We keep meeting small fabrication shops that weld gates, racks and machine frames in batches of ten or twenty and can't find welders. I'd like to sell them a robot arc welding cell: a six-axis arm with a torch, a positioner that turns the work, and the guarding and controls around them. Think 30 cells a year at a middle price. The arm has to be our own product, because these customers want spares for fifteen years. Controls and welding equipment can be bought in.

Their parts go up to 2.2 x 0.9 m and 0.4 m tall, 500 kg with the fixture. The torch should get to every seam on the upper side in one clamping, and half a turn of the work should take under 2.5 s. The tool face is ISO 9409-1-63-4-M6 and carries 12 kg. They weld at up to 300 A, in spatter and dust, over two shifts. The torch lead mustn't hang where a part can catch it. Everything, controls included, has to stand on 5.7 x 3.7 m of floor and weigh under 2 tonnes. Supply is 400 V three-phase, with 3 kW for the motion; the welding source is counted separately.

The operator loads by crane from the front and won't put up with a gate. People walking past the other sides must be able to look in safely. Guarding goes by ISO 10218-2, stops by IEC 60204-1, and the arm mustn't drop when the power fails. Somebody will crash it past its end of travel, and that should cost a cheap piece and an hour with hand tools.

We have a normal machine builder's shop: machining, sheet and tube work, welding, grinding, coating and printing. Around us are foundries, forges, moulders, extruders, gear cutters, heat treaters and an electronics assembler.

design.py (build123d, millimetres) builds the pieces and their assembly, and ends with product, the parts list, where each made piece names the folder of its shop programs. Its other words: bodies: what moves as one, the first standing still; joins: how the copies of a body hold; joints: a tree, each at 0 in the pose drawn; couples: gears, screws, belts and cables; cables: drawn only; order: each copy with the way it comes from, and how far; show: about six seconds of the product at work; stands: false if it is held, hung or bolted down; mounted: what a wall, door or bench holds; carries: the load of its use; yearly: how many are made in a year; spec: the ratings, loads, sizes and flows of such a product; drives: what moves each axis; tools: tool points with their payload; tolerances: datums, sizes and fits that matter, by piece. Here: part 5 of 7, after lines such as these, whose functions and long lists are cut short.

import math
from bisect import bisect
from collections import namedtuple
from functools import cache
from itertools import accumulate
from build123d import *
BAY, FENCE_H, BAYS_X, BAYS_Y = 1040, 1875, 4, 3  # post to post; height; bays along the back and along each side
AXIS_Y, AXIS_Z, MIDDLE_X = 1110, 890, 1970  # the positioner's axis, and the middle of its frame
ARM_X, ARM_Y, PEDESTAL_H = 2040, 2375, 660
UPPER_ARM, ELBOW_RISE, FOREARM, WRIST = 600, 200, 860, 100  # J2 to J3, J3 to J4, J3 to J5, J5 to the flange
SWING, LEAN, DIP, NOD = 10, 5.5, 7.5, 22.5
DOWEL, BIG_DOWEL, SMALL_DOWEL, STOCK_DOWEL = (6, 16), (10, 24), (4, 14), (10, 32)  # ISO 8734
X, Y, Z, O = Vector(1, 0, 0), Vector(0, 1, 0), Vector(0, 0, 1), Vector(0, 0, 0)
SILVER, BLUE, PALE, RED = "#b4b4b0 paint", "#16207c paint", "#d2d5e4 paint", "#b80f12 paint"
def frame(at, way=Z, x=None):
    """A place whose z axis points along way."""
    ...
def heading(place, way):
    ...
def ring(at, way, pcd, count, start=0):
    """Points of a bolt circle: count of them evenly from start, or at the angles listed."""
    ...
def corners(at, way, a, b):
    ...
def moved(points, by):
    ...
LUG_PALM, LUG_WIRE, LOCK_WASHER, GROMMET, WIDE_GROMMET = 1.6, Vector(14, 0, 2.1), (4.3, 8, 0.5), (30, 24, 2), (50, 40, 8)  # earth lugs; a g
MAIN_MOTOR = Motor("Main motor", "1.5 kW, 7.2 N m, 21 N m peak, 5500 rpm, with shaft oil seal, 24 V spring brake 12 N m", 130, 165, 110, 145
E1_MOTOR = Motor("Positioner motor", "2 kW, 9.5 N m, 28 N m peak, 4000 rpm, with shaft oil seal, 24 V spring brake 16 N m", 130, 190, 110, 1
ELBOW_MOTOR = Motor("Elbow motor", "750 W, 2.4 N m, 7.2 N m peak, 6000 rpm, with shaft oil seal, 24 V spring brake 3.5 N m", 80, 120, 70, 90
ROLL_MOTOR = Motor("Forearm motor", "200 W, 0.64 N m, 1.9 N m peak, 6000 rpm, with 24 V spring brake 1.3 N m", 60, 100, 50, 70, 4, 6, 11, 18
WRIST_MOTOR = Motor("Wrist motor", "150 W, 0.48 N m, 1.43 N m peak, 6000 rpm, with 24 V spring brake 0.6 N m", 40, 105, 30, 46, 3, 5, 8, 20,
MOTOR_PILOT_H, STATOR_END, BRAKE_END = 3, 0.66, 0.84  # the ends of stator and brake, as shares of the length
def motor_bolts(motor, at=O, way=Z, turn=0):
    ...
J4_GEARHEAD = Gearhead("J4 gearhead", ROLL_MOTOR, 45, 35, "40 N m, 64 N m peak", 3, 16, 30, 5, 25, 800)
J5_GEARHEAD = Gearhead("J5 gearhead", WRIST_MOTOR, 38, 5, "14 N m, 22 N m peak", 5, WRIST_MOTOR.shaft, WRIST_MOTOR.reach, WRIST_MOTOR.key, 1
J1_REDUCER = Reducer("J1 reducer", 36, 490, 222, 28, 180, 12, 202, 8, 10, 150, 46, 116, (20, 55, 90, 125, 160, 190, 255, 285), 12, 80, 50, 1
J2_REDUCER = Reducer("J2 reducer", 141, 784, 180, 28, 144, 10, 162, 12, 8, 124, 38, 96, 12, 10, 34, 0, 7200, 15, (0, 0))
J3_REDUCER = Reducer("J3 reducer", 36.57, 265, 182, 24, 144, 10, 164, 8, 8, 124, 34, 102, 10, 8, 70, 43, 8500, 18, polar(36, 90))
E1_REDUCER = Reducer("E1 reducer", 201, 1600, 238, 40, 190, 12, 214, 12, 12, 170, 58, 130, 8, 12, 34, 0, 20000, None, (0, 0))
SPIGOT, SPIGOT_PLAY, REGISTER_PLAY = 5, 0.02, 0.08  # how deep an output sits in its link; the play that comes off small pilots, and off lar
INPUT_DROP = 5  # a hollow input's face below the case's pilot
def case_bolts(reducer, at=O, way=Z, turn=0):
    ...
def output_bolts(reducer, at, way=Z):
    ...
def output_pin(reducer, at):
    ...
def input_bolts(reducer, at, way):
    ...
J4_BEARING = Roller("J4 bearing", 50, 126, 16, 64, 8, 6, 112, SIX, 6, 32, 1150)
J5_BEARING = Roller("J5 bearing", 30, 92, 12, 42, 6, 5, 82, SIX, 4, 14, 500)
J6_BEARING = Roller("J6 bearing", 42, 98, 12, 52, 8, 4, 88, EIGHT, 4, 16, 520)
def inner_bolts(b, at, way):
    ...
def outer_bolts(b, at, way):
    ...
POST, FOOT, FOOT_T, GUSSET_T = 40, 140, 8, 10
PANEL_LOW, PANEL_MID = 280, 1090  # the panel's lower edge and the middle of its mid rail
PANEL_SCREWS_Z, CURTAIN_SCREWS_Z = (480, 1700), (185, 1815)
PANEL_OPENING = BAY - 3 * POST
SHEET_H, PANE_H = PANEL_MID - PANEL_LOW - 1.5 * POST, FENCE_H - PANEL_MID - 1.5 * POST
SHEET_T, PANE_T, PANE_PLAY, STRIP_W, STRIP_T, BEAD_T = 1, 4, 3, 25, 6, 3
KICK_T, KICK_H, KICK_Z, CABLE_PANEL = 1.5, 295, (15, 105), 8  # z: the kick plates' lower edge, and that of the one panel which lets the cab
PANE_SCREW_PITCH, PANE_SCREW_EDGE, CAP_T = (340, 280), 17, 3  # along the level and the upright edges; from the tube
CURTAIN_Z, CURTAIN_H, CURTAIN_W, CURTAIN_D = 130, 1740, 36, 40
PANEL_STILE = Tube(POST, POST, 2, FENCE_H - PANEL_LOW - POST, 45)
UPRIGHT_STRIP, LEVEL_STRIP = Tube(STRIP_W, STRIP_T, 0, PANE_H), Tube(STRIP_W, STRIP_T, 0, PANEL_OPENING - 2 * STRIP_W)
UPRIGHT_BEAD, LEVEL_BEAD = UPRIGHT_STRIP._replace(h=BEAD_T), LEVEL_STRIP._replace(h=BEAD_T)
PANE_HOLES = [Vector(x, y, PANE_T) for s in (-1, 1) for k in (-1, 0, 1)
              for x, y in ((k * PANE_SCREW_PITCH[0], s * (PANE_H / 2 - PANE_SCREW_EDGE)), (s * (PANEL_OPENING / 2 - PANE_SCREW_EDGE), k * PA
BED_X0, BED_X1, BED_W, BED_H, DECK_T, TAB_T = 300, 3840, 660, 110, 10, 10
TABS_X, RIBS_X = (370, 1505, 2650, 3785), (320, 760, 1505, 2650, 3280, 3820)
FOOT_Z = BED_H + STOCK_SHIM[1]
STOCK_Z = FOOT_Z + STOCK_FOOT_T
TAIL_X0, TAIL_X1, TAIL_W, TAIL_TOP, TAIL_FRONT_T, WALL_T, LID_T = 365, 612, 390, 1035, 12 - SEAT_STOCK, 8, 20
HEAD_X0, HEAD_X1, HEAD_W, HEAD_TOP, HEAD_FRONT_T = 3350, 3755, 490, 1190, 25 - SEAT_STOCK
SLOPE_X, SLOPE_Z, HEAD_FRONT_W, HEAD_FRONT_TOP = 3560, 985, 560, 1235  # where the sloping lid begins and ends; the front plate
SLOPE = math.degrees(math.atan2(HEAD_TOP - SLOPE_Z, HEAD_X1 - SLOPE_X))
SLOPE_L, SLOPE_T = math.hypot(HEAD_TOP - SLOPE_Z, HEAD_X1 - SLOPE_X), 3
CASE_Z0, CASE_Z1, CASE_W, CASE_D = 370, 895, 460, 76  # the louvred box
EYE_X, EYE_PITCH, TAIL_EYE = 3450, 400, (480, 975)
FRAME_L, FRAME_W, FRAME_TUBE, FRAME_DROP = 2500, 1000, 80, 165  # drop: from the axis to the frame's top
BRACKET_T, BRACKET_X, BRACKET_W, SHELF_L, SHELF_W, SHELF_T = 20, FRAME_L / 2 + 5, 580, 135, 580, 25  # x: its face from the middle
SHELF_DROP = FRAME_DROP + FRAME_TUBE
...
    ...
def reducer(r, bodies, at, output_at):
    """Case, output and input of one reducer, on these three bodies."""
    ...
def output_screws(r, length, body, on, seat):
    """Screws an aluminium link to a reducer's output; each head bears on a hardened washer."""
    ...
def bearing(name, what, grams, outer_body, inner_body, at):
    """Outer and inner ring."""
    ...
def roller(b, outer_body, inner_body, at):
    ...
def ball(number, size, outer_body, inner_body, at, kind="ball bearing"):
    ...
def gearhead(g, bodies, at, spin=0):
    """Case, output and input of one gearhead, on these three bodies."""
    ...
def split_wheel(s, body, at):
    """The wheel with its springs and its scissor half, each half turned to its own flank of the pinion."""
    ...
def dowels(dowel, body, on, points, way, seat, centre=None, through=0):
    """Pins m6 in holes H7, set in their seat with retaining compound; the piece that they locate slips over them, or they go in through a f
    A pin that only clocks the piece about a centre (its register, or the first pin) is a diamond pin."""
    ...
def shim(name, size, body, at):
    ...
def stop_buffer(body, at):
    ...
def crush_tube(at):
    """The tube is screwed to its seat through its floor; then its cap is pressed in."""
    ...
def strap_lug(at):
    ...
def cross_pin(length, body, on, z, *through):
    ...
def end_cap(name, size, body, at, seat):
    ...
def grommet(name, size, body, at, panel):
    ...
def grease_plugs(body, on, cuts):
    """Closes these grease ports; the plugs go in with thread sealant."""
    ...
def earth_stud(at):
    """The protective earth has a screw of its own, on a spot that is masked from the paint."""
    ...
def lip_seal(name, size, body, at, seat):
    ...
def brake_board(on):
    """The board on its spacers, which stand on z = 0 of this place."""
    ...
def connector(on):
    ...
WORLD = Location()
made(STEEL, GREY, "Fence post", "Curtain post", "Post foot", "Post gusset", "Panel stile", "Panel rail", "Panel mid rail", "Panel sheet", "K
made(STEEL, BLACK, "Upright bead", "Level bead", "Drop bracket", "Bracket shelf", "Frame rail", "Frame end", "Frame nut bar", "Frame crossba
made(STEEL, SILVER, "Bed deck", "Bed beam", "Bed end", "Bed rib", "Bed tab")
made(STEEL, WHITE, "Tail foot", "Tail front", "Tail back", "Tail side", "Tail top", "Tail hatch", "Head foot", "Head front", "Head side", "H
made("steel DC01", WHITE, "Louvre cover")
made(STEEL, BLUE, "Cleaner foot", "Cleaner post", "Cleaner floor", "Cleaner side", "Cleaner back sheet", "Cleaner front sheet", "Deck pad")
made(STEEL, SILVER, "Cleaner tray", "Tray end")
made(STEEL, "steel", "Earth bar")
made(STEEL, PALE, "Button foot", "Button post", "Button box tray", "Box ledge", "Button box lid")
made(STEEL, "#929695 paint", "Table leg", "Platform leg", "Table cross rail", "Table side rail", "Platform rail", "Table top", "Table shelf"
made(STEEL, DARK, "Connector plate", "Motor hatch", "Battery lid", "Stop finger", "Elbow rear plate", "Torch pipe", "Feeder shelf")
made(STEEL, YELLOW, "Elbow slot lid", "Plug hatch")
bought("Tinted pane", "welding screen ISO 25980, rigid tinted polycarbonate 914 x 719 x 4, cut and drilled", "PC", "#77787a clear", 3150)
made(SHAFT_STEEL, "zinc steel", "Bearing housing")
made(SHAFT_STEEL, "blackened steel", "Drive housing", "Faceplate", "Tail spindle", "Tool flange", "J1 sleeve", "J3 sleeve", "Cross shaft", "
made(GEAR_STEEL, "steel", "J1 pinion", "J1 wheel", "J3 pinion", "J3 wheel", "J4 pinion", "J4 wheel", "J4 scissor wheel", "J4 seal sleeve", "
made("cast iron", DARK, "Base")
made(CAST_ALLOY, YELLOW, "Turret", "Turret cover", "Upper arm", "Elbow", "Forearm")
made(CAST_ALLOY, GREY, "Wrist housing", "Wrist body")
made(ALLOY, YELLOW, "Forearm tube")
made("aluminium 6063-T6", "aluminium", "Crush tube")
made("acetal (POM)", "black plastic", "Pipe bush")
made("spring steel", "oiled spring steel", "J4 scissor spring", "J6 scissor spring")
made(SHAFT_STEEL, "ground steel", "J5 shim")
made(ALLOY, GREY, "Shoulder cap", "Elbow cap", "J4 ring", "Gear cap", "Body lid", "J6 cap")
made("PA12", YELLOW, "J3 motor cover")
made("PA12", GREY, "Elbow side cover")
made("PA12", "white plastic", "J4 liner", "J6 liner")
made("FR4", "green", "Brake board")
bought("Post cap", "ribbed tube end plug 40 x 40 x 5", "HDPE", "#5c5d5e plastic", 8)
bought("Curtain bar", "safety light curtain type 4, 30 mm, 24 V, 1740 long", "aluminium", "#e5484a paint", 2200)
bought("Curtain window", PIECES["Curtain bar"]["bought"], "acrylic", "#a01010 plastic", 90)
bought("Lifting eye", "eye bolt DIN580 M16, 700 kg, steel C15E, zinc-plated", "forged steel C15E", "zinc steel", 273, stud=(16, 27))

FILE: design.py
bought("Tail eye", "eye bolt DIN580 M12, 340 kg, steel C15E, zinc-plated", "forged steel C15E", "zinc steel", 170, stud=(12, 20.5))
bought("Earth brush holder", "rotary welding earth, sprung copper-graphite brush, 500 A", "brass", "brass", 400)
bought("Earth brush", PIECES["Earth brush holder"]["bought"], "copper", "copper", 190)
bought("Earth socket", "welding cable panel socket 70 to 95 mm2, 500 A, insulated flange", "brass", "black plastic", 160)
bought("E1 amplifier", "servo amplifier 200 V 2 kW, 30 A peak, with safe torque off and brake output", "aluminium", "#d8c820 plastic", 2400)
bought("Board spacer", "spacer sleeve 3.2 x 6 x 8", "PA6", "white plastic", 1)
bought("Connector socket", "heavy-duty connector 16 B, keyed, 35 A power and signal inserts", "aluminium", SILVER, 220)
bought("Connector hood", PIECES["Connector socket"]["bought"], "aluminium", "#d0d0cc paint", 320)
bought("Battery box", "battery box with 4 alkaline C cells and 1 A fuse, 6 V, for the encoders", "PP", "black plastic", 330)
bought("Stop buffer", "rubber buffer bush 26 x 20 on a steel core, for M12", "rubber", "black rubber", 7)
bought("Buffer core", PIECES["Stop buffer"]["bought"], "steel", "zinc steel", 21)
bought("Stop pad", "self-adhesive polyurethane bumper 25 x 3, 90 Shore A", "rubber", "black rubber", 1.7)
bought("Finger cap", "rubber end cap for flat bar 20 x 12, 24 deep, nbr", "rubber", "black rubber", 5)
bought("Stock shim", "slotted machinery shim 50 x 50, stainless, 2 thick as drawn", "stainless steel 304", "stainless steel", 33)
bought("Strap lug", "tubular cable lug 95 mm2, M8", "copper, tinned", "tin", 60)
bought("Hardened washer M12", "plain washer ISO 7092 M12, 13 x 20 x 2, 300 HV", "hardened steel", "blackened steel", 2.8)
PIECES.update({f"Hardened washer M{d}": {"bought": f"ISO7089 M{d}", "finish": "blackened steel"} for d in (8, 10)})


def lay_fence():
    steps, posts = [], {}
    line = [(0, j) for j in range(BAYS_Y)] + [(i, BAYS_Y) for i in range(BAYS_X)] + [(BAYS_X, j) for j in range(BAYS_Y, -1, -1)]
    for i, j in line:
        at = Pos(i * BAY, j * BAY, 0) * Rot(0, 0, 180 * (i == BAYS_X))
        foot, post = place("Post foot", "cell", at), place("Fence post" if j else "Curtain post", "cell", at * Pos(0, 0, FOOT_T))
        gussets = place("Post gusset", "cell", *[at * Rot(0, 0, 90 * k) * frame((POST / 2, GUSSET_T / 2, FOOT_T), -Y) for k in range(4)])
        join("weld", foot, post + gussets)  # MAG fillets, here and in all the steel frames
        join("weld", post, gussets)
        ANCHORED.extend(foot)  # the floor anchors are the site's and aren't drawn, here and under all feet
        posts[i, j] = post, at
        steps += put(foot, Z) + put(post, Z) + put(gussets, Z, 100)
    fitting, inside = [], POST / 2 - 2 - PANE_T  # the sheet lies near the outer face
    for k, (start, end) in enumerate(zip(line, line[1:])):
        along = Vector(start[0] - end[0], start[1] - end[1], 0)
        at = frame((end[0] * BAY, end[1] * BAY, 0), Z, along)  # x along the bay, y into the cell
        way = lambda v: heading(at, v)
        low, high, pane_z = PANEL_LOW + POST / 2, FENCE_H - POST / 2, PANEL_MID + POST / 2
        stiles = place("Panel stile", "cell", at * frame((POST, 0, low), Z, X), at * frame((BAY - POST, 0, low), Z, -X))
        rails = place("Panel rail", "cell", at * frame((POST, 0, low), X, Z), at * frame((POST, 0, high), X, -Z))
        mid = place("Panel mid rail", "cell", at * frame((1.5 * POST, 0, PANEL_MID), X, Z))
        sheet = place("Panel sheet", "cell", at * frame((BAY / 2, -inside + SHEET_T, low + POST / 2 + SHEET_H / 2), -Y))
        kick = place("Kick plate", "cell", at * frame((BAY / 2, -POST / 2, KICK_Z[k == CABLE_PANEL] + KICK_H / 2), -Y))
        glazing = at * frame((BAY / 2, 2 - POST / 2, pane_z + PANE_H / 2), Y)  # z into the cell

        def bars(name, bar, z, turns, reach):
            return place(name, "cell", *[glazing * Rot(0, 0, turn) * frame((STRIP_W / 2 - reach, bar.length / 2, z + bar.h / 2), -Y) for turn in turns])
        sides = (("Upright", UPRIGHT_STRIP, UPRIGHT_BEAD, (0, 180), PANEL_OPENING / 2), ("Level", LEVEL_STRIP, LEVEL_BEAD, (270, 90), PANE_H / 2))
        upright, level = (bars(f"{name} strip", strip, 0, turns, reach) for name, strip, _, turns, reach in sides)
        beads = [bars(f"{name} bead", bead, STRIP_T + PANE_T, turns, reach) for name, _, bead, turns, reach in sides]
        pane_at = glazing * Pos(0, 0, STRIP_T)
        join("weld", stiles, rails + mid + sheet)
        join("weld", sheet, rails[:1] + mid)
        join("weld", kick, rails[:1])
        for strip, bar in zip(upright + level, stiles + mid + rails[1:]):
            join("weld", [strip], [bar])
        build = (put(rails[:1]) + put(stiles, way(Y)) + put(mid + rails[1:], way(Y)) + put(sheet, way(-Y)) + put(kick, way(-Y)) + put(upright, way(-Y)) + put(level, way(-Y))
                 + put(place("Tinted pane", "cell", pane_at), way(Y)) + put(beads[0], way(Y)) + put(beads[1], way(Y)) + drive(screws(5, 12, "cell", pane_at, moved(PANE_HOLES, Z * BEAD_T), Z, "Button")))
        fitting += aside(f"panel {k + 1}", build, way(-Y), 80)
        for x, to in ((POST / 2 + PANEL_STILE.wall, X), (BAY - POST / 2 - PANEL_STILE.wall, -X)):
            fitting += [{"put": screws(5, 8, "cell", at, [(x, 0, z) for z in PANEL_SCREWS_Z], to), "path": [list(way(to * 60)), list(way(Y * 100))]}]
    caps = []
    for (i, j), (post, at) in posts.items():
        caps += place("Post cap", "cell", at * Pos(0, 0, FENCE_H - CAP_T))
        join("press", caps[-1:], post)
        if j == 0:
            bar_at = at * Pos(POST / 2, 0, CURTAIN_Z)
            fitting += put(place("Curtain bar", "cell", bar_at) + place("Curtain window", "cell", bar_at), heading(at, X))
            fitting += drive(screws(5, 20, "cell", at, [(POST / 2 + 14, 0, z) for z in CURTAIN_SCREWS_Z], X), 80)
    return steps + fitting + put(caps, Z, 20)


LINE = Pos(0, AXIS_Y, 0)  # the positioner's middle plane
E1_AT = Vector(MIDDLE_X, AXIS_Y, AXIS_Z)
STRAP_ENDS = (Pos(E1_AT) * frame((-FACEPLATE_X, 0, STRAP_STUD.Y), -X, -Z), Pos(E1_AT) * frame((-FRAME_RAIL.length / 2, EARTH_BAR_Y + EARTH_BAR_STUDS[0], -SHELF_DROP - EARTH_BAR.h), -Z, -X))
HEAD_BACK = LINE * frame(X * (HEAD_X1 - WALL_T), X)
HEAD_EARTH = HEAD_BACK * frame((*HEAD_EARTH_AT, WALL_T), Z, -X)
HEAD_BOARD = HEAD_BACK * Pos(*HEAD_BOARD_AT, WALL_T) * Rot(0, 0, 90)


def stand(name, x):
    return place(name, "cell", LINE * frame(X * x, X))


def set_down(name, steps, jacks):
    """A welded stock, standing on its jack screws."""
    return aside(name, steps + drive(screws(12, 20, "cell", LINE, moved(jacks, Z * (BED_H + 20)), Z, "Set")), Z, 40)


def make_fast(deck, bolts, pins):
    """Once the spindles are in line: the shims slide in from the foot's edge, the screws go down, and the dowels go into holes reamed through foot and deck."""
    steps = [step for p in bolts for step in put(place("Stock shim", "cell", LINE * Pos(p + Z * BED_H)), Y * math.copysign(1, p.Y) if p.Y else X, 75)]
    *outer, middle = screws(10, 35, "cell", LINE, moved(bolts, Z * STOCK_Z), Z)
    steps += [{"put": [middle], "path": [list(Z * 40), list(Y * -BED_W)]}] + drive(outer)
    return steps + dowels(STOCK_DOWEL, "cell", LINE, moved(pins, Z * (STOCK_Z - STOCK_DOWEL[1] / 2)), Z, deck)


def lay_positioner():
    beam_z, edge = TAB_T + BED_BEAM.h / 2, (BED_W - BED_BEAM.w) / 2
    tabs = place("Bed tab", "cell", *[LINE * frame((x, k * BED_W / 2, 0), Z, Y * k) for x in TABS_X for k in (-1, 1)])
    beams = place("Bed beam", "cell", *[LINE * frame((BED_X0 + BED_END.w, k * edge, beam_z), X) for k in (-1, 1)])
    ends = place("Bed end", "cell", *[LINE * frame((x, -BED_W / 2, beam_z), Y) for x in (RIBS_X[0], RIBS_X[-1])])
    ribs = place("Bed rib", "cell", *[LINE * frame((x, -BED_RIB.length / 2, beam_z), Y) for x in RIBS_X[1:-1]])
    deck = place("Bed deck", "cell", LINE * Pos(0, 0, BED_H - DECK_T))
    join("weld", beams, ends + ribs + deck)
    join("weld", ends, deck)
    for k in (0, 1):
        join("weld", tabs[k::2], [beams[k]])
    ANCHORED.extend(tabs)
    steps = put(tabs) + put(beams, Z, 100) + put(ends + ribs, Z, 100) + put(deck, Z)

    foot, front, back = place("Tail foot", "cell", LINE * Pos(0, 0, FOOT_Z)), stand("Tail front", TAIL_X1 - TAIL_FRONT_T), stand("Tail back", TAIL_X0)
    sides = place("Tail side", "cell", *[LINE * frame(Y * y, -Y) for y in (WALL_T - TAIL_W / 2, TAIL_W / 2)])
    top = place("Tail top", "cell", LINE * Pos(0, 0, TAIL_TOP - WALL_T))
    join("weld", foot + top, front + back + sides)
    join("weld", sides, front + back)
    steps += set_down("tailstock", put(foot) + put(front + back, Z) + put(sides, Z, 920) + put(top, Z), TAIL_JACKS)
    tail_front = front
    for y, way in ((-TAIL_W / 2, -Y), (TAIL_W / 2, Y)):
        steps += put(place("Tail eye", "cell", LINE * frame((TAIL_EYE[0], y, TAIL_EYE[1]), way)), way, 30)
        steps += [{"put": nuts(12, "cell", LINE, [Vector(TAIL_EYE[0], y, TAIL_EYE[1]) - way * WALL_T], -way), "path": [list(way * -100), list(X * -140)]}]

    foot, front, back = place("Head foot", "cell", LINE * Pos(0, 0, FOOT_Z)), place("Head front", "cell", LINE * frame(X * (HEAD_X0 + HEAD_FRONT_T), -X, -Y)), stand("Head back", HEAD_X1 - WALL_T)
    sides = place("Head side", "cell", *[LINE * frame(Y * y, -Y) for y in (WALL_T - HEAD_W / 2, HEAD_W / 2)])
    top = place("Head top", "cell", LINE * Pos(0, 0, HEAD_TOP - LID_T))
    slope = LINE * Pos(SLOPE_X, 0, HEAD_TOP) * Rot(0, SLOPE, 0)
    ledges = place("Lid ledge", "cell", *[slope * frame(((SLOPE_L - LID_LEDGE.length) / 2, k * (HEAD_INSIDE - LEDGE_W) / 2, -LEDGE_T / 2), X) for k in (-1, 1)])
    shelves = place("Case shelf", "cell", *[LINE * Pos(HEAD_X1, 0, z) for z in (CASE_Z0, CASE_Z1 - WALL_T)])
    join("weld", foot, front + back + sides)
    join("weld", sides, front + back + top)
    join("weld", front, top)
    join("weld", back, shelves)
    for ledge, side in zip(ledges, sides):
        join("weld", [ledge], [side])
    build = put(foot) + put(front + back, Z) + put(sides, Z, 1100) + put(top, Z) + put(ledges, heading(slope, Z)) + put(shelves, X)
    steps += set_down("headstock", build, HEAD_JACKS)
    steps += put(place("Lifting eye", "cell", *[LINE * frame((EYE_X, k * EYE_PITCH / 2, HEAD_TOP), Z, Y) for k in (-1, 1)]), Z, 40)

    at = frame((TAIL_X1, AXIS_Y, AXIS_Z), X)
    housing, spindle = place("Bearing housing", "cell", at), place("Tail spindle", "frame", at)
    rings = bearing("Tail bearing", "spherical roller bearing 22210, 50 x 90 x 23, 104 kN", 630, "cell", "frame", at * Pos(0, 0, TAIL_BEARING_Z))
    seal = lip_seal("Tail seal", TAIL_SEAL, "cell", at * Pos(0, 0, TAIL_FLANGE_T - TAIL_SEAL[2]), housing)
    brush = place("Earth brush holder", "cell", at * Pos(0, -BRUSH_R, 0)) + place("Earth brush", "cell", at * Pos(0, -BRUSH_R, 0))
    join("press", rings[1:], spindle)
    end = at * frame(Z * TAIL_BEARING_Z, -Z)
    clamp = put(place("Spindle end plate", "frame", end), -X, 20) + drive(screws(5, 16, "frame", end, ring(Z * END_PLATE_T, Z, END_PLATE_PCD, 3), Z))
    clamp += end_cap("Tail end cap", TAIL_END_CAP, "cell", at * frame(Z * (TAIL_END_CAP[1] - TAIL_BOSS_L), -Z), housing)
    steps += aside("tail bearing", put(housing) + put(seal, X, 20) + put(spindle, X, 90) + put(rings, -X, 55) + clamp, X, 70)
    steps += drive(screws(10, 35, "cell", at, ring(Z * TAIL_FLANGE_T, Z, TAIL_PCD, 6), Z), 150) + dowels(BIG_DOWEL, "cell", at, TAIL_UNIT_PINS, Z, tail_front, through=TAIL_FLANGE_T)
    steps += put(brush, -X, 300) + drive(screws(6, 12, "cell", at, [(0, -BRUSH_R - (HOLDER_D - REGISTER_PLAY) / 2 - 12, TAIL_FLANGE_T / 2)], -Y, "Set"), 30)
    at = frame((TAIL_X0, AXIS_Y, EARTH_SOCKET_Z), -X)
    steps += put(place("Earth socket", "cell", at), -X, 30) + drive(screws(5, 12, "cell", at, moved(EARTH_SOCKET_SCREWS, Z * 5), Z))
    at = frame((TAIL_X0, AXIS_Y, HATCH_Z), -X)
    steps += put(place("Tail hatch", "cell", at), -X, 20) + drive(screws(5, 10, "cell", at, moved(HATCH_SCREWS, Z * HATCH_T), Z, "Button"))

    at, r, m = frame((HEAD_X0 - DRIVE_FLANGE_T, AXIS_Y, AXIS_Z), -X), E1_REDUCER, E1_MOTOR
    motor, unit = servo(m, "cell", "E1 rotor", at * Pos(0, 0, -DRIVE_L)), reducer(r, ("cell", "frame", "E1 rotor"), at, at)
    build = (put(place("Drive housing", "cell", at)) + put(motor, X) + drive(screws(m.screw, 25, "cell", at, motor_bolts(m, Z * (-DRIVE_L - m.flange)), -Z))
             + put(unit, -X) + drive(screws(r.screw, 45, "cell", at, case_bolts(r, Z * (r.high - r.screw - 1)), Z)) + draw_bolt(m, "E1 rotor", WHERE[motor[1]])
             + grease_plugs("cell", at, DRIVE_PORTS))
    steps += aside("E1 drive", build, -X, 230) + drive(screws(10, 40, "cell", at, ring(O, Z, DRIVE_PCD, 12), Z), 150)
    steps += dowels(BIG_DOWEL, "cell", at, moved(DRIVE_PINS, Z * -DRIVE_FLANGE_T), Z, front, through=DRIVE_FLANGE_T)
    steps += make_fast(deck, HEAD_BOLTS, HEAD_PINS) + make_fast(deck, TAIL_BOLTS, TAIL_PINS)

    middle, frame_screws = Pos(E1_AT), []
    for turn in (0, 180):
        end = middle * Rot(0, 0, turn)
        inward = heading(end, X)
        at = end * frame(X * -FACEPLATE_X, X)
        faceplate = place("Faceplate", "frame", at)
        steps += put(faceplate, inward) if turn else aside("tail faceplate", put(faceplate) + strap_lug(STRAP_ENDS[0]), inward, 60)
        steps += drive(screws(12, 35, "frame", at, output_bolts(r, Z * FACEPLATE_WEB), Z), 80)
        steps += end_cap("Drive end cap", DRIVE_END_CAP, "frame", at * Pos(0, 0, SPIGOT), faceplate) if turn else []
        at, shelf_at = end * frame(X * (-BRACKET_X - BRACKET_T), X), end * Pos(-BRACKET_X, 0, -SHELF_DROP - SHELF_T)
        bracket, shelf = place("Drop bracket", "frame", at), place("Bracket shelf", "frame", shelf_at)
        join("weld", bracket, shelf)  # two fillets, each the whole width
        steps += aside(f"bracket {1 + turn // 180}", put(bracket) + put(shelf, inward), inward, 60) + drive(screws(12, 40, "frame", at, BRACKET_BOLTS, Z, "Flat"), 80)
        frame_screws += screws(10, 45, "frame", shelf_at, SHELF_BOLTS, -Z)
    z, a, b = -FRAME_DROP - FRAME_TUBE / 2, FRAME_RAIL.length / 2, FRAME_END.length / 2
    rails = place("Frame rail", "frame", *[middle * Rot(0, 0, turn) * frame((-a, -b, z), X) for turn in (0, 180)])
    ends = place("Frame end", "frame", *[middle * Rot(0, 0, turn) * frame((-a, -b, z), Y) for turn in (0, 180)])
    bar = place("Frame crossbar", "frame", middle * frame((0, -FRAME_CROSSBAR.length / 2, z), Y))
    join("weld", rails, ends + bar)
    build, inside = put(rails) + put(bar, Z, 100), Pos(0, (FRAME_TUBE - FRAME_NUT_BAR.h) / 2 - FRAME_END.wall, b - FRAME_NUT_BAR.length / 2)
    for end in ends:
        nut_bar = place("Frame nut bar", "frame", WHERE[end] * inside)
        join("weld", [end], nut_bar)
        build += aside(end.lower().replace("-", " "), put([end]) + put(nut_bar, Y, FRAME_W), Z, 100)
    earth = place("Earth bar", "frame", middle * frame((-a, EARTH_BAR_Y - EARTH_BAR.length / 2, -SHELF_DROP - EARTH_BAR.h / 2), Y))
    join("weld", ends[:1], earth)
    steps += aside("frame", build + put(earth, -Z, 20), Z, 450) + drive(frame_screws) + strap_lug(STRAP_ENDS[1])

    outer = HEAD_BACK * Pos(0, 0, WALL_T)
    steps += put(place("E1 amplifier", "cell", outer * Pos(*AMPLIFIER_AT)), X, 80) + drive(screws(5, 12, "cell", HEAD_BACK, moved(AMPLIFIER_BOLTS, Z * 3), Z))
    steps += earth_stud(HEAD_EARTH) + brake_board(HEAD_BOARD) + connector(outer * Pos(*HEAD_SOCKET_AT))
    steps += [step for hole in (HEAD_INLET_AT, HEAD_OUTLET_AT) for step in grommet("Wide grommet", WIDE_GROMMET, "cell", outer * Pos(*hole), back)]
    steps += put(place("Louvre cover", "cell", LINE * frame((HEAD_X1, CASE_W / 2, (CASE_Z0 + CASE_Z1) / 2), -Y)), X, 90)
    for k in (-1, 1):
        steps += drive(screws(4, 10, "cell", LINE, [(HEAD_X1 + CASE_SCREW_X, k * CASE_W / 2, z) for z in (CASE_Z0 + WALL_T / 2, CASE_Z1 - WALL_T / 2)], Y * k, "Button"))
    steps += put(place("Head lid", "cell", slope), heading(slope, Z), 20) + drive(screws(5, 12, "cell", slope, moved(LID_SCREWS, Z * SLOPE_T), Z, "Button"))
    return steps, motor, unit


BASE = Pos(ARM_X, ARM_Y, PEDESTAL_H)
BASE_EARTH = BASE * frame((PLUG_WALL_X - BASE_WALL, BASE_EARTH_Y, PLUG_PLATE_Z), -X, Z)
BOARD = BASE * frame((PLUG_WALL_X, 0, BASE_BOARD_Z), -X, -Y)
TURRET = BASE * Rot(0, 0, SWING - 90)
UPPER = TURRET * Pos(J2_AT) * Rot(0, LEAN - 90, 0)
CASTING = UPPER * frame(Y * UPPER_ARM_Y, -Y)  # the upper arm's own axes
ELBOW = UPPER * Pos(UPPER_ARM, 0, 0) * Rot(0, 90 - LEAN + DIP, 0)
FORE = ELBOW * Pos(J4_AT)
HAND = FORE * Pos(FOREARM, 0, 0)
BODY = HAND * Rot(0, NOD, 0)
TOOL = BODY * frame(X * WRIST, X, -Z)
LEFT, AHEAD, OUT = heading(TURRET, Y), heading(ELBOW, X), heading(BODY, X)
MOTORS, UNITS, SHAFTS = {}, {}, {}  # by axis: the motor's copies, the reducer's copies, and each shaft's place


def lay_pedestal():
    at = Pos(ARM_X, ARM_Y, 0)
    foot, column, top = place("Pedestal foot", "cell", at), place("Pedestal column", "cell", at * Pos(0, 0, PEDESTAL_T)), place("Pedestal top", "cell", at * Pos(0, 0, PEDESTAL_H - SEAT_T))
    gussets = place("Pedestal gusset", "cell", *[at * Rot(0, 0, 45 + 90 * k) * frame((COLUMN_CORNER, GUSSET_T / 2, PEDESTAL_T), -Y) for k in range(4)])
    join("weld", column, foot + top + gussets)
    join("weld", foot, gussets)
    ANCHORED.extend(foot)
    return put(foot, Z) + put(column, Z) + put(gussets, Z, 620) + put(top, Z) + dowels(BIG_DOWEL, "cell", BASE, FOOT_PINS, Z, top, FOOT_PINS[0])

def lay_base():
    r, m = J1_REDUCER, MAIN_MOTOR
    base, sleeve = place("Base", "cell", BASE), place("J1 sleeve", "cell", BASE * Pos(0, 0, DECK_Z))
    seat, wheel_top = BASE * frame(Z * J1_SEAT_Z, Z, -X), J1_SEAT_Z - r.pilot_h - INPUT_DROP
    UNITS["J1"] = reducer(r, ("cell", "turret", "J1 input"), seat, TURRET * Pos(0, 0, J1_SEAT_Z))
    wheel_at = BASE * frame(Z * (wheel_top - J1_WHEEL.z1), Z, -X)
    SHAFTS["J1"], spin = BASE * frame((J1_MOTOR_X, 0, J1_MOTOR_Z), Z, -X), 180 / J1_PINION.teeth
    MOTORS["J1"] = servo(m, "cell", "J1 rotor", SHAFTS["J1"], spin)
    pinion = keyed_pinion("J1 pinion", J1_PINION_HUB, "J1 rotor", SHAFTS["J1"] * Pos(0, 0, m.reach - J1_PINION.z1) * Rot(0, 0, spin))
    join("glue", sleeve, base)  # retaining compound, here and wherever glue is named
    steps = put(base) + put(sleeve, Z, 90) + grease_plugs("cell", BASE, BASE_PORTS) + earth_stud(BASE_EARTH)
    steps += aside("J1 reducer", put(UNITS["J1"]) + put(place("J1 wheel", "J1 input", wheel_at), -Z, 20) + drive(screws(6, 30, "J1 input", wheel_at, input_bolts(r, O, -Z), -Z)), Z, 110)
    steps += drive(screws(r.screw, 30, "cell", seat, case_bolts(r, Z * (r.high - r.screw - 1)), Z))
    at = BASE * FINGER_SEAT
    finger, cap = place("Stop finger", "cell", at), place("Finger cap", "cell", at)
    join("press", cap, finger)
    steps += put(finger, -X, 30) + drive(screws(12, 40, "cell", at, moved(FINGER_SCREWS, Z * FINGER_T), Z)) + put(cap, Z, 30)
    steps += aside("J1 motor", put(MOTORS["J1"]) + pinion, -Z, 260) + drive(screws(m.screw, 25, "cell", SHAFTS["J1"], motor_bolts(m, Z * -m.flange), -Z))
    at = BASE * frame(MOTOR_HATCH_AT, -X)
    steps += put(place("Motor hatch", "cell", at), -X, 20) + drive(screws(5, 10, "cell", at, corners(Z * MOTOR_HATCH[2], Z, *MOTOR_HATCH_SCREWS), Z, "Button"))
    at = BASE * frame((0, HOOD_FLOOR_Y, BATTERY_Z), Y)
    steps += put(place("Battery box", "cell", at), Y) + drive(screws(4, 10, "cell", at, [(k * BATTERY_BOLTS / 2, 0, 3) for k in (-1, 1)], Z))
    at = BASE * frame((0, HOOD_Y, HOOD_Z), Y)
    steps += put(place("Battery lid", "cell", at), Y, 20) + drive(screws(4, 10, "cell", at, ring(Z * 3, Z, HOOD_PCD, 4, 45), Z, "Button"))
    at, t = BASE * frame((PLUG_WALL_X, 0, PLUG_PLATE_Z), X), PLUG_PLATE[2]
    build = put(place("Connector plate", "cell", at)) + brake_board(BOARD) + connector(at * Pos(0, PLUG_Z - PLUG_PLATE_Z, t))
    steps += aside("connector plate", build, X, 80) + drive(screws(5, 12, "cell", at, corners(Z * t, Z, *PLUG_PLATE_BOLTS), Z))
    return aside("base", steps, Z, 40) + drive(screws(16, 40, "cell", BASE, corners(Z * BASE_FOOT_T, Z, ARM_FOOT_BOLTS, ARM_FOOT_BOLTS), Z))


def lay_shoulder():
    r, m = J2_REDUCER, MAIN_MOTOR
    turret = place("Turret", "turret", TURRET)
    seal = lip_seal("J1 seal", J1_SEAL, "turret", TURRET * Pos(0, 0, J1_OUT_Z), turret)
    stops = [step for seat in CRUSH_SEATS for step in crush_tube(TURRET * seat)]
    steps = dowels(DOWEL, "turret", TURRET, output_pin(J1_REDUCER, Z * J1_OUT_Z), Z, UNITS["J1"][1:2], Z * J1_OUT_Z)
    steps += aside("turret", put(turret) + put(seal, -Z, 20) + grease_plugs("turret", TURRET, TURRET_PORTS) + stops, Z, 40)
    steps += output_screws(J1_REDUCER, 40, "turret", TURRET, Z * TURRET_SEAT_Z)
    seat, SHAFTS["J2"] = TURRET * frame(J2_AT + Y * J2_SEAT_Y, -Y), TURRET * frame(J2_AT + Y * J2_MOTOR_Y, -Y)
    UNITS["J2"] = reducer(r, ("turret", "upper arm", "J2 rotor"), seat, UPPER * frame(Y * J2_SEAT_Y, -Y))
    MOTORS["J2"] = servo(m, "turret", "J2 rotor", SHAFTS["J2"])
    steps += put(UNITS["J2"], -LEFT) + drive(screws(r.screw, 35, "turret", seat, case_bolts(r, Z * (r.high - r.screw - 1)), Z))
    steps += put(MOTORS["J2"], LEFT, 70) + drive(screws(m.screw, 25, "turret", SHAFTS["J2"], motor_bolts(m, Z * -m.flange), -Z)) + draw_bolt(m, "J2 rotor", SHAFTS["J2"])
    steps += put(place("Turret cover", "turret", TURRET), LEFT, 210) + drive(screws(4, 12, "turret", TURRET, at_side(TURRET_LUGS, TURRET_WALL_Y + LUG_T), Y))
    arm = place("Upper arm", "upper arm", CASTING)
    seal = lip_seal("J3 seal", J3_SEAL, "upper arm", CASTING * Pos(J3_AT + Z * J3_OUT_Z), arm)
    at = CASTING * Pos(*STRIKER_AT)
    build = put(arm) + put(seal, LEFT, 40) + grease_plugs("upper arm", CASTING, UPPER_ARM_PORTS)
    build += put(place("Striker", "upper arm", at), LEFT, 35) + drive(screws(6, 60, "upper arm", at, [Z * (STRIKER_SINK - STRIKER_H)], -Z))
    steps += dowels(DOWEL, "upper arm", CASTING, output_pin(r, Z * SPIGOT), Z, UNITS["J2"][1:2], Z * SPIGOT) + aside("upper arm", build, -LEFT, 40)
    steps += output_screws(r, 30, "upper arm", CASTING, Z * SHOULDER_WEB_Z)
    at = CASTING * Pos(0, 0, SHOULDER_HUB[1])
    cap = place("Shoulder cap", "upper arm", at)
    steps += put(cap, -LEFT, 30) + drive(screws(5, 14, "upper arm", at, ring(Z * CAP_FLANGE, Z, SHOULDER_CAP_PCD, 4, 45), Z))
    return steps + grommet("Grommet", GROMMET, "upper arm", at * Pos(0, 0, CAP_H), cap)


def lay_elbow():
    r, m, up = J3_REDUCER, ELBOW_MOTOR, heading(ELBOW, Z)
    elbow, sleeve = place("Elbow", "elbow", ELBOW), place("J3 sleeve", "elbow", ELBOW * frame(Y * (J3_WALL_Y + 1), -Y))
    seat, SHAFTS["J3"] = ELBOW * J3_SEAT, ELBOW * J3_MOTOR_SEAT
    UNITS["J3"] = reducer(r, ("elbow", "upper arm", "J3 input"), seat, UPPER * frame((UPPER_ARM, J3_SEAT_Y, 0), -Y))
    wheel_at = seat * Pos(0, 0, -r.pilot_h - INPUT_DROP - J3_WHEEL.z1)
    MOTORS["J3"] = servo(m, "elbow", "J3 rotor", SHAFTS["J3"])
    pinion = keyed_pinion("J3 pinion", J3_PINION_HUB, "J3 rotor", SHAFTS["J3"] * Pos(0, 0, m.reach - J3_PINION.z1))
    join("glue", sleeve, elbow)
    build = put(elbow) + put(sleeve, -LEFT) + grease_plugs("elbow", ELBOW, ELBOW_PORTS) + stop_buffer("elbow", ELBOW * frame(J3_STOP_AT, -Y))
    build += aside("J3 reducer", put(UNITS["J3"]) + put(place("J3 wheel", "J3 input", wheel_at), LEFT, 20) + drive(screws(5, 25, "J3 input", wheel_at, input_bolts(r, O, -Z), -Z)), -LEFT, 100)
    build += drive(screws(r.screw, 30, "elbow", seat, case_bolts(r, Z * (r.high - r.screw - 1)), Z))
    build += aside("J3 motor", put(MOTORS["J3"]) + pinion, LEFT, 160) + drive(screws(m.screw, 16, "elbow", SHAFTS["J3"], motor_bolts(m, Z * -m.flange), -Z))
    build += put(place("J3 motor cover", "elbow", ELBOW), LEFT, 140) + drive(screws(4, 14, "elbow", ELBOW, at_side(J3_COVER_LUGS, ELBOW_BACK_Y + LUG_T), Y))
    build += dowels(DOWEL, "upper arm", CASTING, output_pin(r, J3_AT + Z * J3_OUT_Z), Z, UNITS["J3"][1:2], J3_AT + Z * J3_OUT_Z)
    steps = aside("elbow", build, LEFT, 60) + output_screws(r, 25, "upper arm", CASTING, J3_AT + Z * ELBOW_WEB_Z)
    at = CASTING * Pos(J3_AT + Z * ELBOW_HUB[1])
    steps += put(place("Elbow cap", "upper arm", at), -LEFT, 30) + drive(screws(5, 14, "upper arm", at, ring(Z * CAP_FLANGE, Z, ELBOW_CAP_PCD, 4, 45), Z))

    b, m, at = J4_BEARING, ROLL_MOTOR, FORE * frame(X * J4_BEARING_X, X)
    wheel_at, cap = FORE * frame(X * J4_GEAR_X, X, -Z), place("J4 ring", "elbow", at)
    steps += aside("J4 wheels", split_wheel(J4_SPLIT, "forearm", wheel_at), AHEAD, 70) + put(roller(b, "elbow", "forearm", at), AHEAD, 40) + put(place("J4 liner", "forearm", FORE * frame(O, X)), AHEAD)
    steps += aside("J4 ring", put(cap) + put(lip_seal("J4 seal", J4_SEAL, "elbow", at * Pos(0, 0, J4_RING_L - J4_SEAL[2]), cap), AHEAD, 20), AHEAD, 40)
    steps += drive(screws(b.outer_screw, 35, "elbow", at, outer_bolts(b, Z * (J4_RING_L - 6.5), Z), Z))
    forearm, tube, track = place("Forearm", "forearm", FORE), place("Forearm tube", "forearm", FORE * frame(O, X)), place("J4 seal sleeve", "forearm", FORE * frame(O, X))
    join("glue", track, tube)
    bush = place("Pipe bush", "forearm", FORE * frame(O, X))
    join("press", bush, forearm)
    build = put(forearm) + put(bush, -AHEAD, 230) + put(tube, -AHEAD, 20) + drive(screws(6, 45, "forearm", FORE, ring(X * (TUBE_X[0] + TUBE_SINK), -X, TUBE_PCD, 8), -X), 130) + put(track, -AHEAD, 25)
    pins = moved(WRIST_PINS, X * WRIST_SEAM_X)
    build += dowels(SMALL_DOWEL, "forearm", FORE, pins, X, forearm, pins[0])
    steps += aside("forearm", build, AHEAD, 40) + drive(screws(b.inner_screw, 45, "forearm", wheel_at, inner_bolts(b, Z * J4_WHEEL.z0, -Z), -Z), 120)
    steps += put(lip_seal("J4 back seal", J4_BACK_SEAL, "elbow", FORE * frame(X * (J4_WALL_X + J4_BACK_SEAL[2]), -X), elbow), -AHEAD, 200)
    g, SHAFTS["J4"], spin = J4_GEARHEAD, ELBOW * frame((J4_WALL_X, 0, J4_MOTOR_Z), X, -Z), 180 / J4_PINION.teeth
    MOTORS["J4"] = servo(m, "elbow", "J4 rotor", SHAFTS["J4"] * Pos(0, 0, -g.length) * Rot(0, 0, 180), 180)
    UNITS["J4"] = gearhead(g, ("elbow", "J4 input", "J4 rotor"), SHAFTS["J4"], spin)
    pinion = keyed_pinion("J4 pinion", J4_PINION_HUB, "J4 input", SHAFTS["J4"] * Pos(0, 0, J4_PINION_X - J4_WALL_X) * Rot(0, 0, spin))
    join("glue", ["J4 pinion-1"], UNITS["J4"][1:2])  # so that the key has no play to fret in
    join("press", UNITS["J4"][2:], MOTORS["J4"][1:2])  # keyed, and a light press; so too at J5
    steps += aside("J4 motor", put(UNITS["J4"]) + pinion + put(MOTORS["J4"], -AHEAD, 30), -AHEAD, 200) + drive(screws(m.screw, 60, "elbow", SHAFTS["J4"], motor_bolts(m, Z * (-g.length - m.flange)), -Z), 180)
    steps += put(place("Elbow side cover", "elbow", ELBOW), LEFT, 30) + drive(screws(4, 14, "elbow", ELBOW, at_side(SIDE_SCREWS, ELBOW_SIDE_Y + LUG_T), Y))
    steps += put(place("Elbow slot lid", "elbow", ELBOW * frame(X * (ELBOW_BOX[0][0] - 2), X)), heading(ELBOW, (Z - X).normalized()), 20) + drive(screws(4, 8, "elbow", ELBOW, moved(SLOT_LID_SCREWS, X * -2), -X))
    rear, pipe = place("Elbow rear plate", "elbow", ELBOW * frame(X * (HEAD_REAR_X - REAR_PLATE_T), X)), place("Torch pipe", "elbow", FORE * frame(X * PIPE_X[0], X))
    join("weld", rear, pipe)
    steps += aside("torch pipe", put(rear) + put(pipe, AHEAD, 10), -AHEAD, PIPE_X[1] - PIPE_X[0]) + drive(screws(5, 10, "elbow", ELBOW, moved(REAR_PLATE_SCREWS, X * -REAR_PLATE_T), -X))
    steps += put(place("Feeder shelf", "elbow", ELBOW * Pos(0, 0, ELBOW_BOX[0][1])), -AHEAD, 130) + drive(screws(6, 16, "elbow", ELBOW, moved(SHELF_SCREWS, Z * FEEDER_SHELF_T), Z))
    feeder, what = [], "robot MIG/MAG wire feeder, four rolls, 42 V 100 W geared motor with encoder, with gas valve"
    for name, finish, grams, places in (("Feeder case", RED, 2200, [WORLD]), ("Feeder drive", "steel", 3300, [WORLD]), ("Feeder window", "#b9bdd0 plastic", 40, [WORLD]),
                                        ("Feeder hinge", "#77787a plastic", 15, [Pos(x, FEEDER_HINGE_Y, FEEDER_Z[1]) for x in (50, -65)]), ("Feeder latch", "zinc steel", 30, [frame((-5, FEEDER_Y[1], 221), Y)]),
                                        ("Wire inlet", "white plastic", 20, [frame((FEEDER_X[0], 40, 245), -X)])):
        bought(name, what, "steel", finish, grams)
        feeder += place(name, "elbow", *[ELBOW * p for p in places])
    return steps + put(feeder, up, 170) + drive(screws(5, 14, "elbow", ELBOW, [(p.X, p.Y, FEEDER_Z[0]) for p in FEEDER_SCREWS], Z), 180)


def on_j5(link, y):
    return link * frame(Y * y, Y)


def hypoid_pinion(axis, body):
    """The pinion in its two bearings, with the spacers and shims that the pilot of the drive clamps."""
    along = lambda z: SHAFTS[axis] * Pos(0, 0, z)
    pinion, between = place(f"{axis} hypoid pinion", body, SHAFTS[axis]), along(PINION_SEATS[0] + PINION_ROLLER[2])
    back = ball("NA4902", PINION_ROLLER, "forearm", body, along(PINION_SEATS[0]), "sealed needle roller bearing with inner ring")
    front = ball(3902, PINION_BEARING, "forearm", body, along(PINION_SEATS[1]), "sealed double-row angular contact bearing")
    join("press", pinion, back[1:] + front[1:])
    build = (put(pinion) + put(front, -AHEAD, 70) + put(place("Inner spacer", body, between), -AHEAD, 60) + put(place("Pinion spacer", "forearm", between), -AHEAD, 60)
             + put(back, -AHEAD, 40) + put(place("Pinion nut", body, along(PINION_SEATS[0] - LOCK_NUT_H)), -AHEAD, 30))
    return (put(shim("Mesh shim", MESH_SHIM, "forearm", along(PINION_COLLAR)), -AHEAD, 75) + aside(f"{axis} pinion", build, -AHEAD, 110)
            + put(place("Pinion spacer", "forearm", along(MOTOR_PILOT_H + CLAMP_SHIM[2])), -AHEAD, 30) + put(shim("Clamp shim", CLAMP_SHIM, "forearm", along(MOTOR_PILOT_H)), -AHEAD, 10))


def bevel_shaft(at, body):
    """The J6 pinion shaft in its cartridge, with its thrust bearing and shims."""
    along = lambda z: at * Pos(0, 0, z)
    shaft, cartridge, build = place("J6 pinion shaft", "J6 input", at), place("Needle cartridge", "wrist", at), []
    for x, way in zip(J6_BEARINGS_X, (-OUT, OUT)):
        rings = place("Needle bearing cup", "wrist", along(x)) + place("Needle bearing cage", "J6 input", along(x))
        join("press", rings[:1], cartridge)
        build += put(rings, way, 15)
    thrust = place("Thrust bearing shaft washer", "J6 input", along(THRUST_X)) + place("Thrust bearing seat washer", "wrist", along(CARTRIDGE_X[0] - 1.5))
    join("glue", cartridge, body)
    build = (put(shaft) + put(shim("Float shim", FLOAT_SHIM, "J6 input", along(CARTRIDGE_X[1] + THRUST_WASHER[2])), -OUT, 50)
             + put(place("Thrust washer", "J6 input", along(CARTRIDGE_X[1])), -OUT, 50) + aside("needle cartridge", put(cartridge) + build, -OUT, 50)
             + put(shim("Bevel shim", BEVEL_SHIM, "wrist", along(J6_FLOOR_X)), -OUT, 50) + put(thrust, -OUT, 25))
    return aside("bevel shaft", build, OUT, 70)

def lay_wrist():
    b, m, g = J5_BEARING, WRIST_MOTOR, J5_GEARHEAD
    housing, body = place("Wrist housing", "forearm", HAND), place("Wrist body", "wrist", BODY)
    for axis, ratio, ring_d in (("J5", J5_HYPOID_RATIO, J5_RING_D), ("J6", J6_HYPOID_RATIO, J6_RING_D)):
        for part, grams in (("hypoid pinion", 110), ("ring gear", 175 if axis == "J5" else 150)):
            bought(f"{axis} {part}", f"hypoid reducer gear set, {ratio} to 1, ring {ring_d} mm, lapped as a pair", "steel", "steel", grams, J5_RING_CUTS if (axis, part) == ("J5", "ring gear") else ())
        PIECES[f"{axis} hypoid pinion"]["threads"] = [{"male": True, "d": PINION_BEARING[0], "pitch": 1, "from": [0, 0, PINION_SEATS[0] - LOCK_NUT_H - 2], "to": [0, 0, PINION_SEATS[0]]}]
    bought("Pinion nut", "slotted round lock nut M15x1, 22 wide, 5 thick", "steel", "blackened steel", 7)
    PIECES["Pinion nut"]["threads"] = [{"male": False, "d": PINION_BEARING[0], "pitch": 1, "from": [0, 0, 0], "to": [0, 0, LOCK_NUT_H]}]
    for part, grams in (("cup", 2.3), ("cage", 1.8)):
        bought(f"Needle bearing {part}", "drawn cup needle bearing HK1010, {} x {} x {}".format(*J6_SHAFT_BEARING), "bearing steel", "bright steel", grams)
    for part, grams in (("shaft", 3.2), ("seat", 2)):
        bought(f"Thrust bearing {part} washer", "thrust ball bearing F10-18M, {} x {} x {}".format(*THRUST_BEARING), "bearing steel", "ground steel", grams)
    bought("Thrust washer", "sintered bronze thrust washer 10 x 18 x 1", "sintered bronze", "bronze", 1.2)
    bought("J6 gasket", "flat gasket ring 98 x 110 x 1, nbr", "rubber", "black rubber", 2.5)
    for part in ("pinion", "wheel"):
        bought(f"Bevel {part}", f"zerol bevel reducer gear set, {BEVEL_RATIO} to 1, lapped as a pair", "steel", "steel", 12)
    gear = place("J5 ring gear", "wrist", on_j5(BODY, J5_RING_Y))
    inner = ball(6900, CROSS_BEARING, "wrist", "J6 cross shaft", on_j5(BODY, COLLAR_Y[1]))
    outer = ball(6900, CROSS_BEARING, "forearm", "J6 cross shaft", on_j5(HAND, GEAR_CAP_Y - CAP_FLOOR + CROWN_SHIM[2]))
    bought("Wave washer", "wave spring washer for a 22 mm bearing, 21.6 x 17.8 x 0.3, free height 2.06, 30 N at 1.2", "spring steel", "oiled spring steel", 0.28)
    PIECES["Wave washer"]["flexible"] = True
    washer, shims = place("Wave washer", "wrist", on_j5(BODY, COLLAR_Y[1] + CROSS_BEARING[2])), place("J5 shim", "wrist", on_j5(BODY, J5_RING_Y), on_j5(BODY, J5_FACE_Y))
    shaft, crown = place("Cross shaft", "J6 cross shaft", on_j5(BODY, 0)), place("J6 ring gear", "J6 cross shaft", on_j5(BODY, CROWN_Y))
    SHAFTS["J6 input"] = BODY * frame(Y * J6_SHAFT_Y, X, -Y)
    pinion_at = SHAFTS["J6 input"] * Rot(0, 0, 180 / J6_PINION.teeth)
    bevels = place("Bevel pinion", "J6 cross shaft", BODY * frame(Y * J6_SHAFT_Y, -Y)) + place("Bevel wheel", "J6 input", pinion_at)
    build = (put(shaft) + put(crown, -LEFT, 30) + cross_pin(16, "J6 cross shaft", WHERE[crown[0]], CROWN_PIN_Z, *shaft, *crown) + put(outer, -LEFT, 15)
             + put(inner, LEFT, 30) + put(washer, LEFT, 25) + put(gear, LEFT, 35) + put(shims[:1], LEFT, 25) + put(bevels[:1], LEFT, 20) + cross_pin(16, "J6 cross shaft", WHERE[bevels[0]], BEVEL_PINION_PIN_Z, *shaft, bevels[0]))
    rings, pilot = roller(b, "forearm", "wrist", on_j5(HAND, J5_BEARING_Y)), place("J5 pilot ring", "wrist", on_j5(BODY, J5_BEARING_Y))
    WHERE[rings[1]] = PLACES[b.name + " inner ring"][0] = on_j5(BODY, J5_BEARING_Y)
    join("glue", pilot, rings[1:])
    steps = put(housing) + grease_plugs("forearm", HAND, WRIST_HOUSING_PORTS) + aside("ring gears", build, LEFT, 75) + put(rings, LEFT, 30)
    steps += drive(screws(b.outer_screw, 16, "forearm", HAND, outer_bolts(b, Y * (J5_FACE_Y - b.outer_screw - 0.5), Y), Y))
    steps += put(lip_seal("J5 seal", J5_SEAL, "forearm", on_j5(HAND, J5_FACE_Y - J5_SEAL[2]), rings[:1]), LEFT, 20) + put(pilot, LEFT, 30) + put(shims[1:], LEFT, 15)
    steps += put(body, LEFT, 30) + drive(screws(b.inner_screw, 25, "wrist", BODY, inner_bolts(b, Y * BODY_FLOOR_Y, Y), Y), 55) + grease_plugs("wrist", BODY, WRIST_BODY_PORTS)
    cap = place("Gear cap", "forearm", HAND * frame(Y * GEAR_CAP_Y, -Y))
    join("press", shaft, inner[1:] + outer[1:])  # the gears are a push fit, and hold by their pins
    join("glue", outer[:1], cap)  # with a retainer of medium strength, once the shim is chosen
    steps += aside("gear cap", put(cap) + put(shim("Crown shim", CROWN_SHIM, "forearm", on_j5(HAND, GEAR_CAP_Y - CAP_FLOOR)), LEFT, 15), -LEFT, 20)
    steps += drive(screws(3, 10, "forearm", HAND, ring(Y * (GEAR_CAP_Y - 3), -Y, GEAR_CAP_PCD, 4, 45), -Y)) + put(bevels[1:], LEFT, 45)
    steps += bevel_shaft(pinion_at, body) + cross_pin(12, "J6 input", pinion_at, BEVEL_WHEEL_PIN_Z, "J6 pinion shaft-1", bevels[1])
    at = BODY * frame(Y * BODY_Y[1], Y)
    steps += put(place("Body lid", "wrist", at), LEFT, 12) + drive(screws(3, 8, "wrist", at, ring(Z * 3, Z, BODY_LID_PCD, 3, 60), Z, "Button"))
    steps += put(lip_seal("J6 back seal", J6_BACK_SEAL, "wrist", BODY * frame(X * J6_FLOOR_X, -X), body), OUT, 30) + put(place("J6 gasket", "wrist", BODY * frame(X * J6_HOUSING_X[1], X)), OUT, 10)
    b, at, wheel_at = J6_BEARING, BODY * frame(X * J6_BEARING_X, X), BODY * J6_WHEEL_AT
    cap = place("J6 cap", "wrist", at)
    build = (put(cap) + put(lip_seal("J6 seal", J6_SEAL, "wrist", at * Pos(0, 0, J6_CAP_L - J6_SEAL[2]), cap), OUT, 20) + put(roller(b, "wrist", "flange", at), -OUT, 25)
             + put(place("Tool flange", "flange", TOOL), OUT, 30) + put(place("J6 liner", "flange", BODY * frame(O, X)), -OUT, 35) + aside("J6 wheels", split_wheel(J6_SPLIT, "flange", wheel_at), -OUT, 30)
             + drive(screws(b.inner_screw, 25, "flange", wheel_at, inner_bolts(b, Z * J6_WHEEL.z0, -Z), -Z), 35))
    steps += aside("J6 output", build, OUT, 45) + drive(screws(b.outer_screw, 25, "wrist", at, outer_bolts(b, Z * (J6_CAP_L - 4.5), Z), Z))
    steps += drive(screws(4, 5, "wrist", BODY, [SETTING_PORT], -X, "Set"))
    SHAFTS["J5"], SHAFTS["J6"] = (HAND * frame(where, X) for where in WRIST_MOTORS_AT)
    MOTORS["J5"], MOTORS["J6"] = servo(m, "forearm", "J5 rotor", SHAFTS["J5"] * Pos(0, 0, -g.length)), servo(m, "forearm", "J6 rotor", SHAFTS["J6"])
    UNITS["J5"] = gearhead(g, ("forearm", "J5 input", "J5 rotor"), SHAFTS["J5"])
    join("press", UNITS["J5"][2:], MOTORS["J5"][1:2])
    steps += hypoid_pinion("J5", "J5 input") + aside("J5 motor", put(UNITS["J5"]) + put(MOTORS["J5"], -AHEAD, 30), -AHEAD, 30)
    steps += drive(screws(m.screw, 50, "forearm", SHAFTS["J5"], motor_bolts(m, Z * (-g.length - m.flange)), -Z))
    steps += hypoid_pinion("J6", "J6 rotor") + put(MOTORS["J6"], -AHEAD, 30) + drive(screws(m.screw, 12, "forearm", SHAFTS["J6"], motor_bolts(m, Z * -m.flange), -Z))
    steps = aside("wrist", steps, AHEAD, 160) + drive(screws(5, 25, "forearm", HAND, [(WRIST_BACK + WRIST_FLANGE_T, y, z) for y, z in WRIST_SCREWS], X))
    at = FORE * PLUG_HATCH_SEAT
    steps += put(place("Plug hatch", "forearm", at), -LEFT, 20) + drive(screws(4, 10, "forearm", at, moved(PLUG_HATCH_SCREWS, Z * PLUG_HATCH[2]), Z, "Button"))
    torch, what = [], "robot MIG torch 350 A, air-cooled, 22 degree neck, with collision-sensing hollow-wrist mount"
    for name, material, finish, grams, at in (("Torch mount", "aluminium", "#b5b3b1 paint", 1300, TOOL), ("Torch neck", "brass", "#b5b3b1 paint", 480, TOOL),
                                              ("Gas nozzle", "copper", "nickel", 80, TOOL * NECK_TIP), ("Contact tip", "copper", "copper", 30, TOOL * NECK_TIP)):
        bought(name, what, material, finish, grams)
        torch += place(name, "flange", at)
    return steps + put(torch, OUT, 30) + drive(screws(6, 20, "flange", TOOL, moved(TOOL_BOLTS, Z * 13), Z), 100)


def lay_cleaner():
    at = Pos(*CLEANER_AT, 0)
    box, half = at * Pos(0, 0, CLEANER_Z), CLEANER_BACK_SHEET.width / 2
    foot, post, floor = place("Cleaner foot", "cell", at), place("Cleaner post", "cell", at * Pos(0, 0, CLEANER_FOOT_T)), place("Cleaner floor", "cell", box)
    back = place("Cleaner back sheet", "cell", box * frame((CLEANER_BACK, 0, CLEANER_FLOOR_T), X, Z))
    front = place("Cleaner front sheet", "cell", box * frame((CLEANER_FRONT, 0, CLEANER_FLOOR_T), -X, Z))
    sides = place("Cleaner side", "cell", *[box * frame(Y * y, -Y) for y in (-half, half + CLEANER_T)])
    tray = place("Cleaner tray", "cell", box * frame(X * (CLEANER_POST.w / 2), X, -Z))
    cheeks = place("Tray end", "cell", *[WHERE[tray[0]] * frame(Y * y, -Y) for y in (-TRAY_W / 2, TRAY_W / 2 + CLEANER_TRAY.t)])
    join("weld", post, foot + floor + tray)
    join("weld", tray, cheeks)
    join("weld", floor, back + front)
    join("weld", sides, floor + back + front)
    pads = place("Deck pad", "cell", *[box * frame((REAMER_X - DECK_PAD.length / 2, y, CLEANER_LOW - CLEANER_T - DECK_PAD.h / 2), X) for y in CLAMP_BOLTS_Y])
    join("weld", front, pads)
    ANCHORED.extend(foot)
    what = "nozzle reaming unit, air motor 425 rpm 6 N m, with V-jaw, wire cutter and spray valve"
    bought("Nozzle clamp", what, "aluminium", "#c4c6cc paint", 1900)
    bought("Reamer motor", what, "steel", "steel", 1600)
    deck = box * Pos(REAMER_X, 0, CLEANER_LOW)
    unit = place("Nozzle clamp", "cell", deck) + place("Reamer motor", "cell", deck * Pos(0, REAMER_Y, 0))
    return (put(foot, Z) + put(post, Z) + put(floor, Z) + put(tray, X, 140) + put(cheeks, X, 140) + put(back, Z) + put(front, X) + put(pads, -Z, 20) + put(sides[:1], -Y, 20) + put(sides[1:], Y, 20)
            + put(unit, Z, 300) + drive(screws(5, 20, "cell", deck, [(0, y, 10) for y in CLAMP_BOLTS_Y], Z)))


BUTTON_STATION = Pos(*BUTTON_POST_AT, BUTTON_BOX_Z)


def lay_button_post():
    at, box, (l, w, h) = Pos(*BUTTON_POST_AT, 0), BUTTON_STATION, BUTTON_BOX
    foot, post = place("Button foot", "cell", at), place("Button post", "cell", at * Pos(0, 0, BUTTON_FOOT_T))
    tray = place("Button box tray", "cell", box * frame((-l / 2, 0, BUTTON_BOX_TRAY.legs[0] + 2 * BOX_T), X, -Z))
    lid = place("Button box lid", "cell", box * frame((0, -w / 2, 0), Y, Z))
    ledges = place("Box ledge", "cell", *[box * frame((-BOX_LEDGE.length / 2, k * (w / 2 - BOX_T - BOX_LEDGE.w / 2), BOX_SCREW_Z), X, Y * k) for k in (-1, 1)])
    join("weld", post, foot + tray)
    join("weld", tray, ledges)
    ANCHORED.extend(foot)
    steps, build = put(foot, Z) + put(post, Z) + put(tray, Z) + put(ledges, Z, 110), put(lid)
    bought("Terminal strip", "terminal strip, 20 ways, 2.5 mm2, 24 A", "PA6", "grey plastic", 70)
    on = box * Pos(0, TERMINALS_Y, BOX_T)
    steps += put(place("Terminal strip", "cell", on), Z, 110) + drive(screws(3, 10, "cell", on, [(x, 0, 4) for x in TERMINAL_SCREWS_X], Z))
    steps += drive(nuts(3, "cell", on, [(x, 0, -BOX_T) for x in TERMINAL_SCREWS_X], -Z), 6)
    for x, (name, colour) in zip(BUTTONS_X, (("Stop", "#d81e1e"), ("Hold", "#e8dc14"), ("Start", "#1ec832"), ("Reset", "#2028c8"))):
        bought(f"{name} button", f"industrial push button 22 mm, raised, {name.lower()}, 24 V", "PA6", f"{colour} plastic", 30)
        bought("Button contacts", "contact block 2 NC + 1 NO with fixing collar, 24 V", "PA6", "black plastic", 35)
        head, contacts = place(f"{name} button", "cell", box * Pos(x, 0, h)), place("Button contacts", "cell", box * Pos(x, 0, h))
        for part, male in ((f"{name} button", True), ("Button contacts", False)):
            PIECES[part]["threads"] = [{"male": male, "d": 22, "pitch": 1, "from": [0, 0, -14], "to": [0, 0, -BOX_T * (not male)]}]
        build += put(head, Z, 50) + put(contacts, -Z, 45)
    fixing = [s for k in (-1, 1) for s in screws(4, 10, "cell", box, [(x, k * w / 2, BOX_SCREW_Z) for x in BOX_SCREWS_X], Y * k, "Button")]
    return steps + aside("button box lid", build, Z, 110) + drive(fixing)
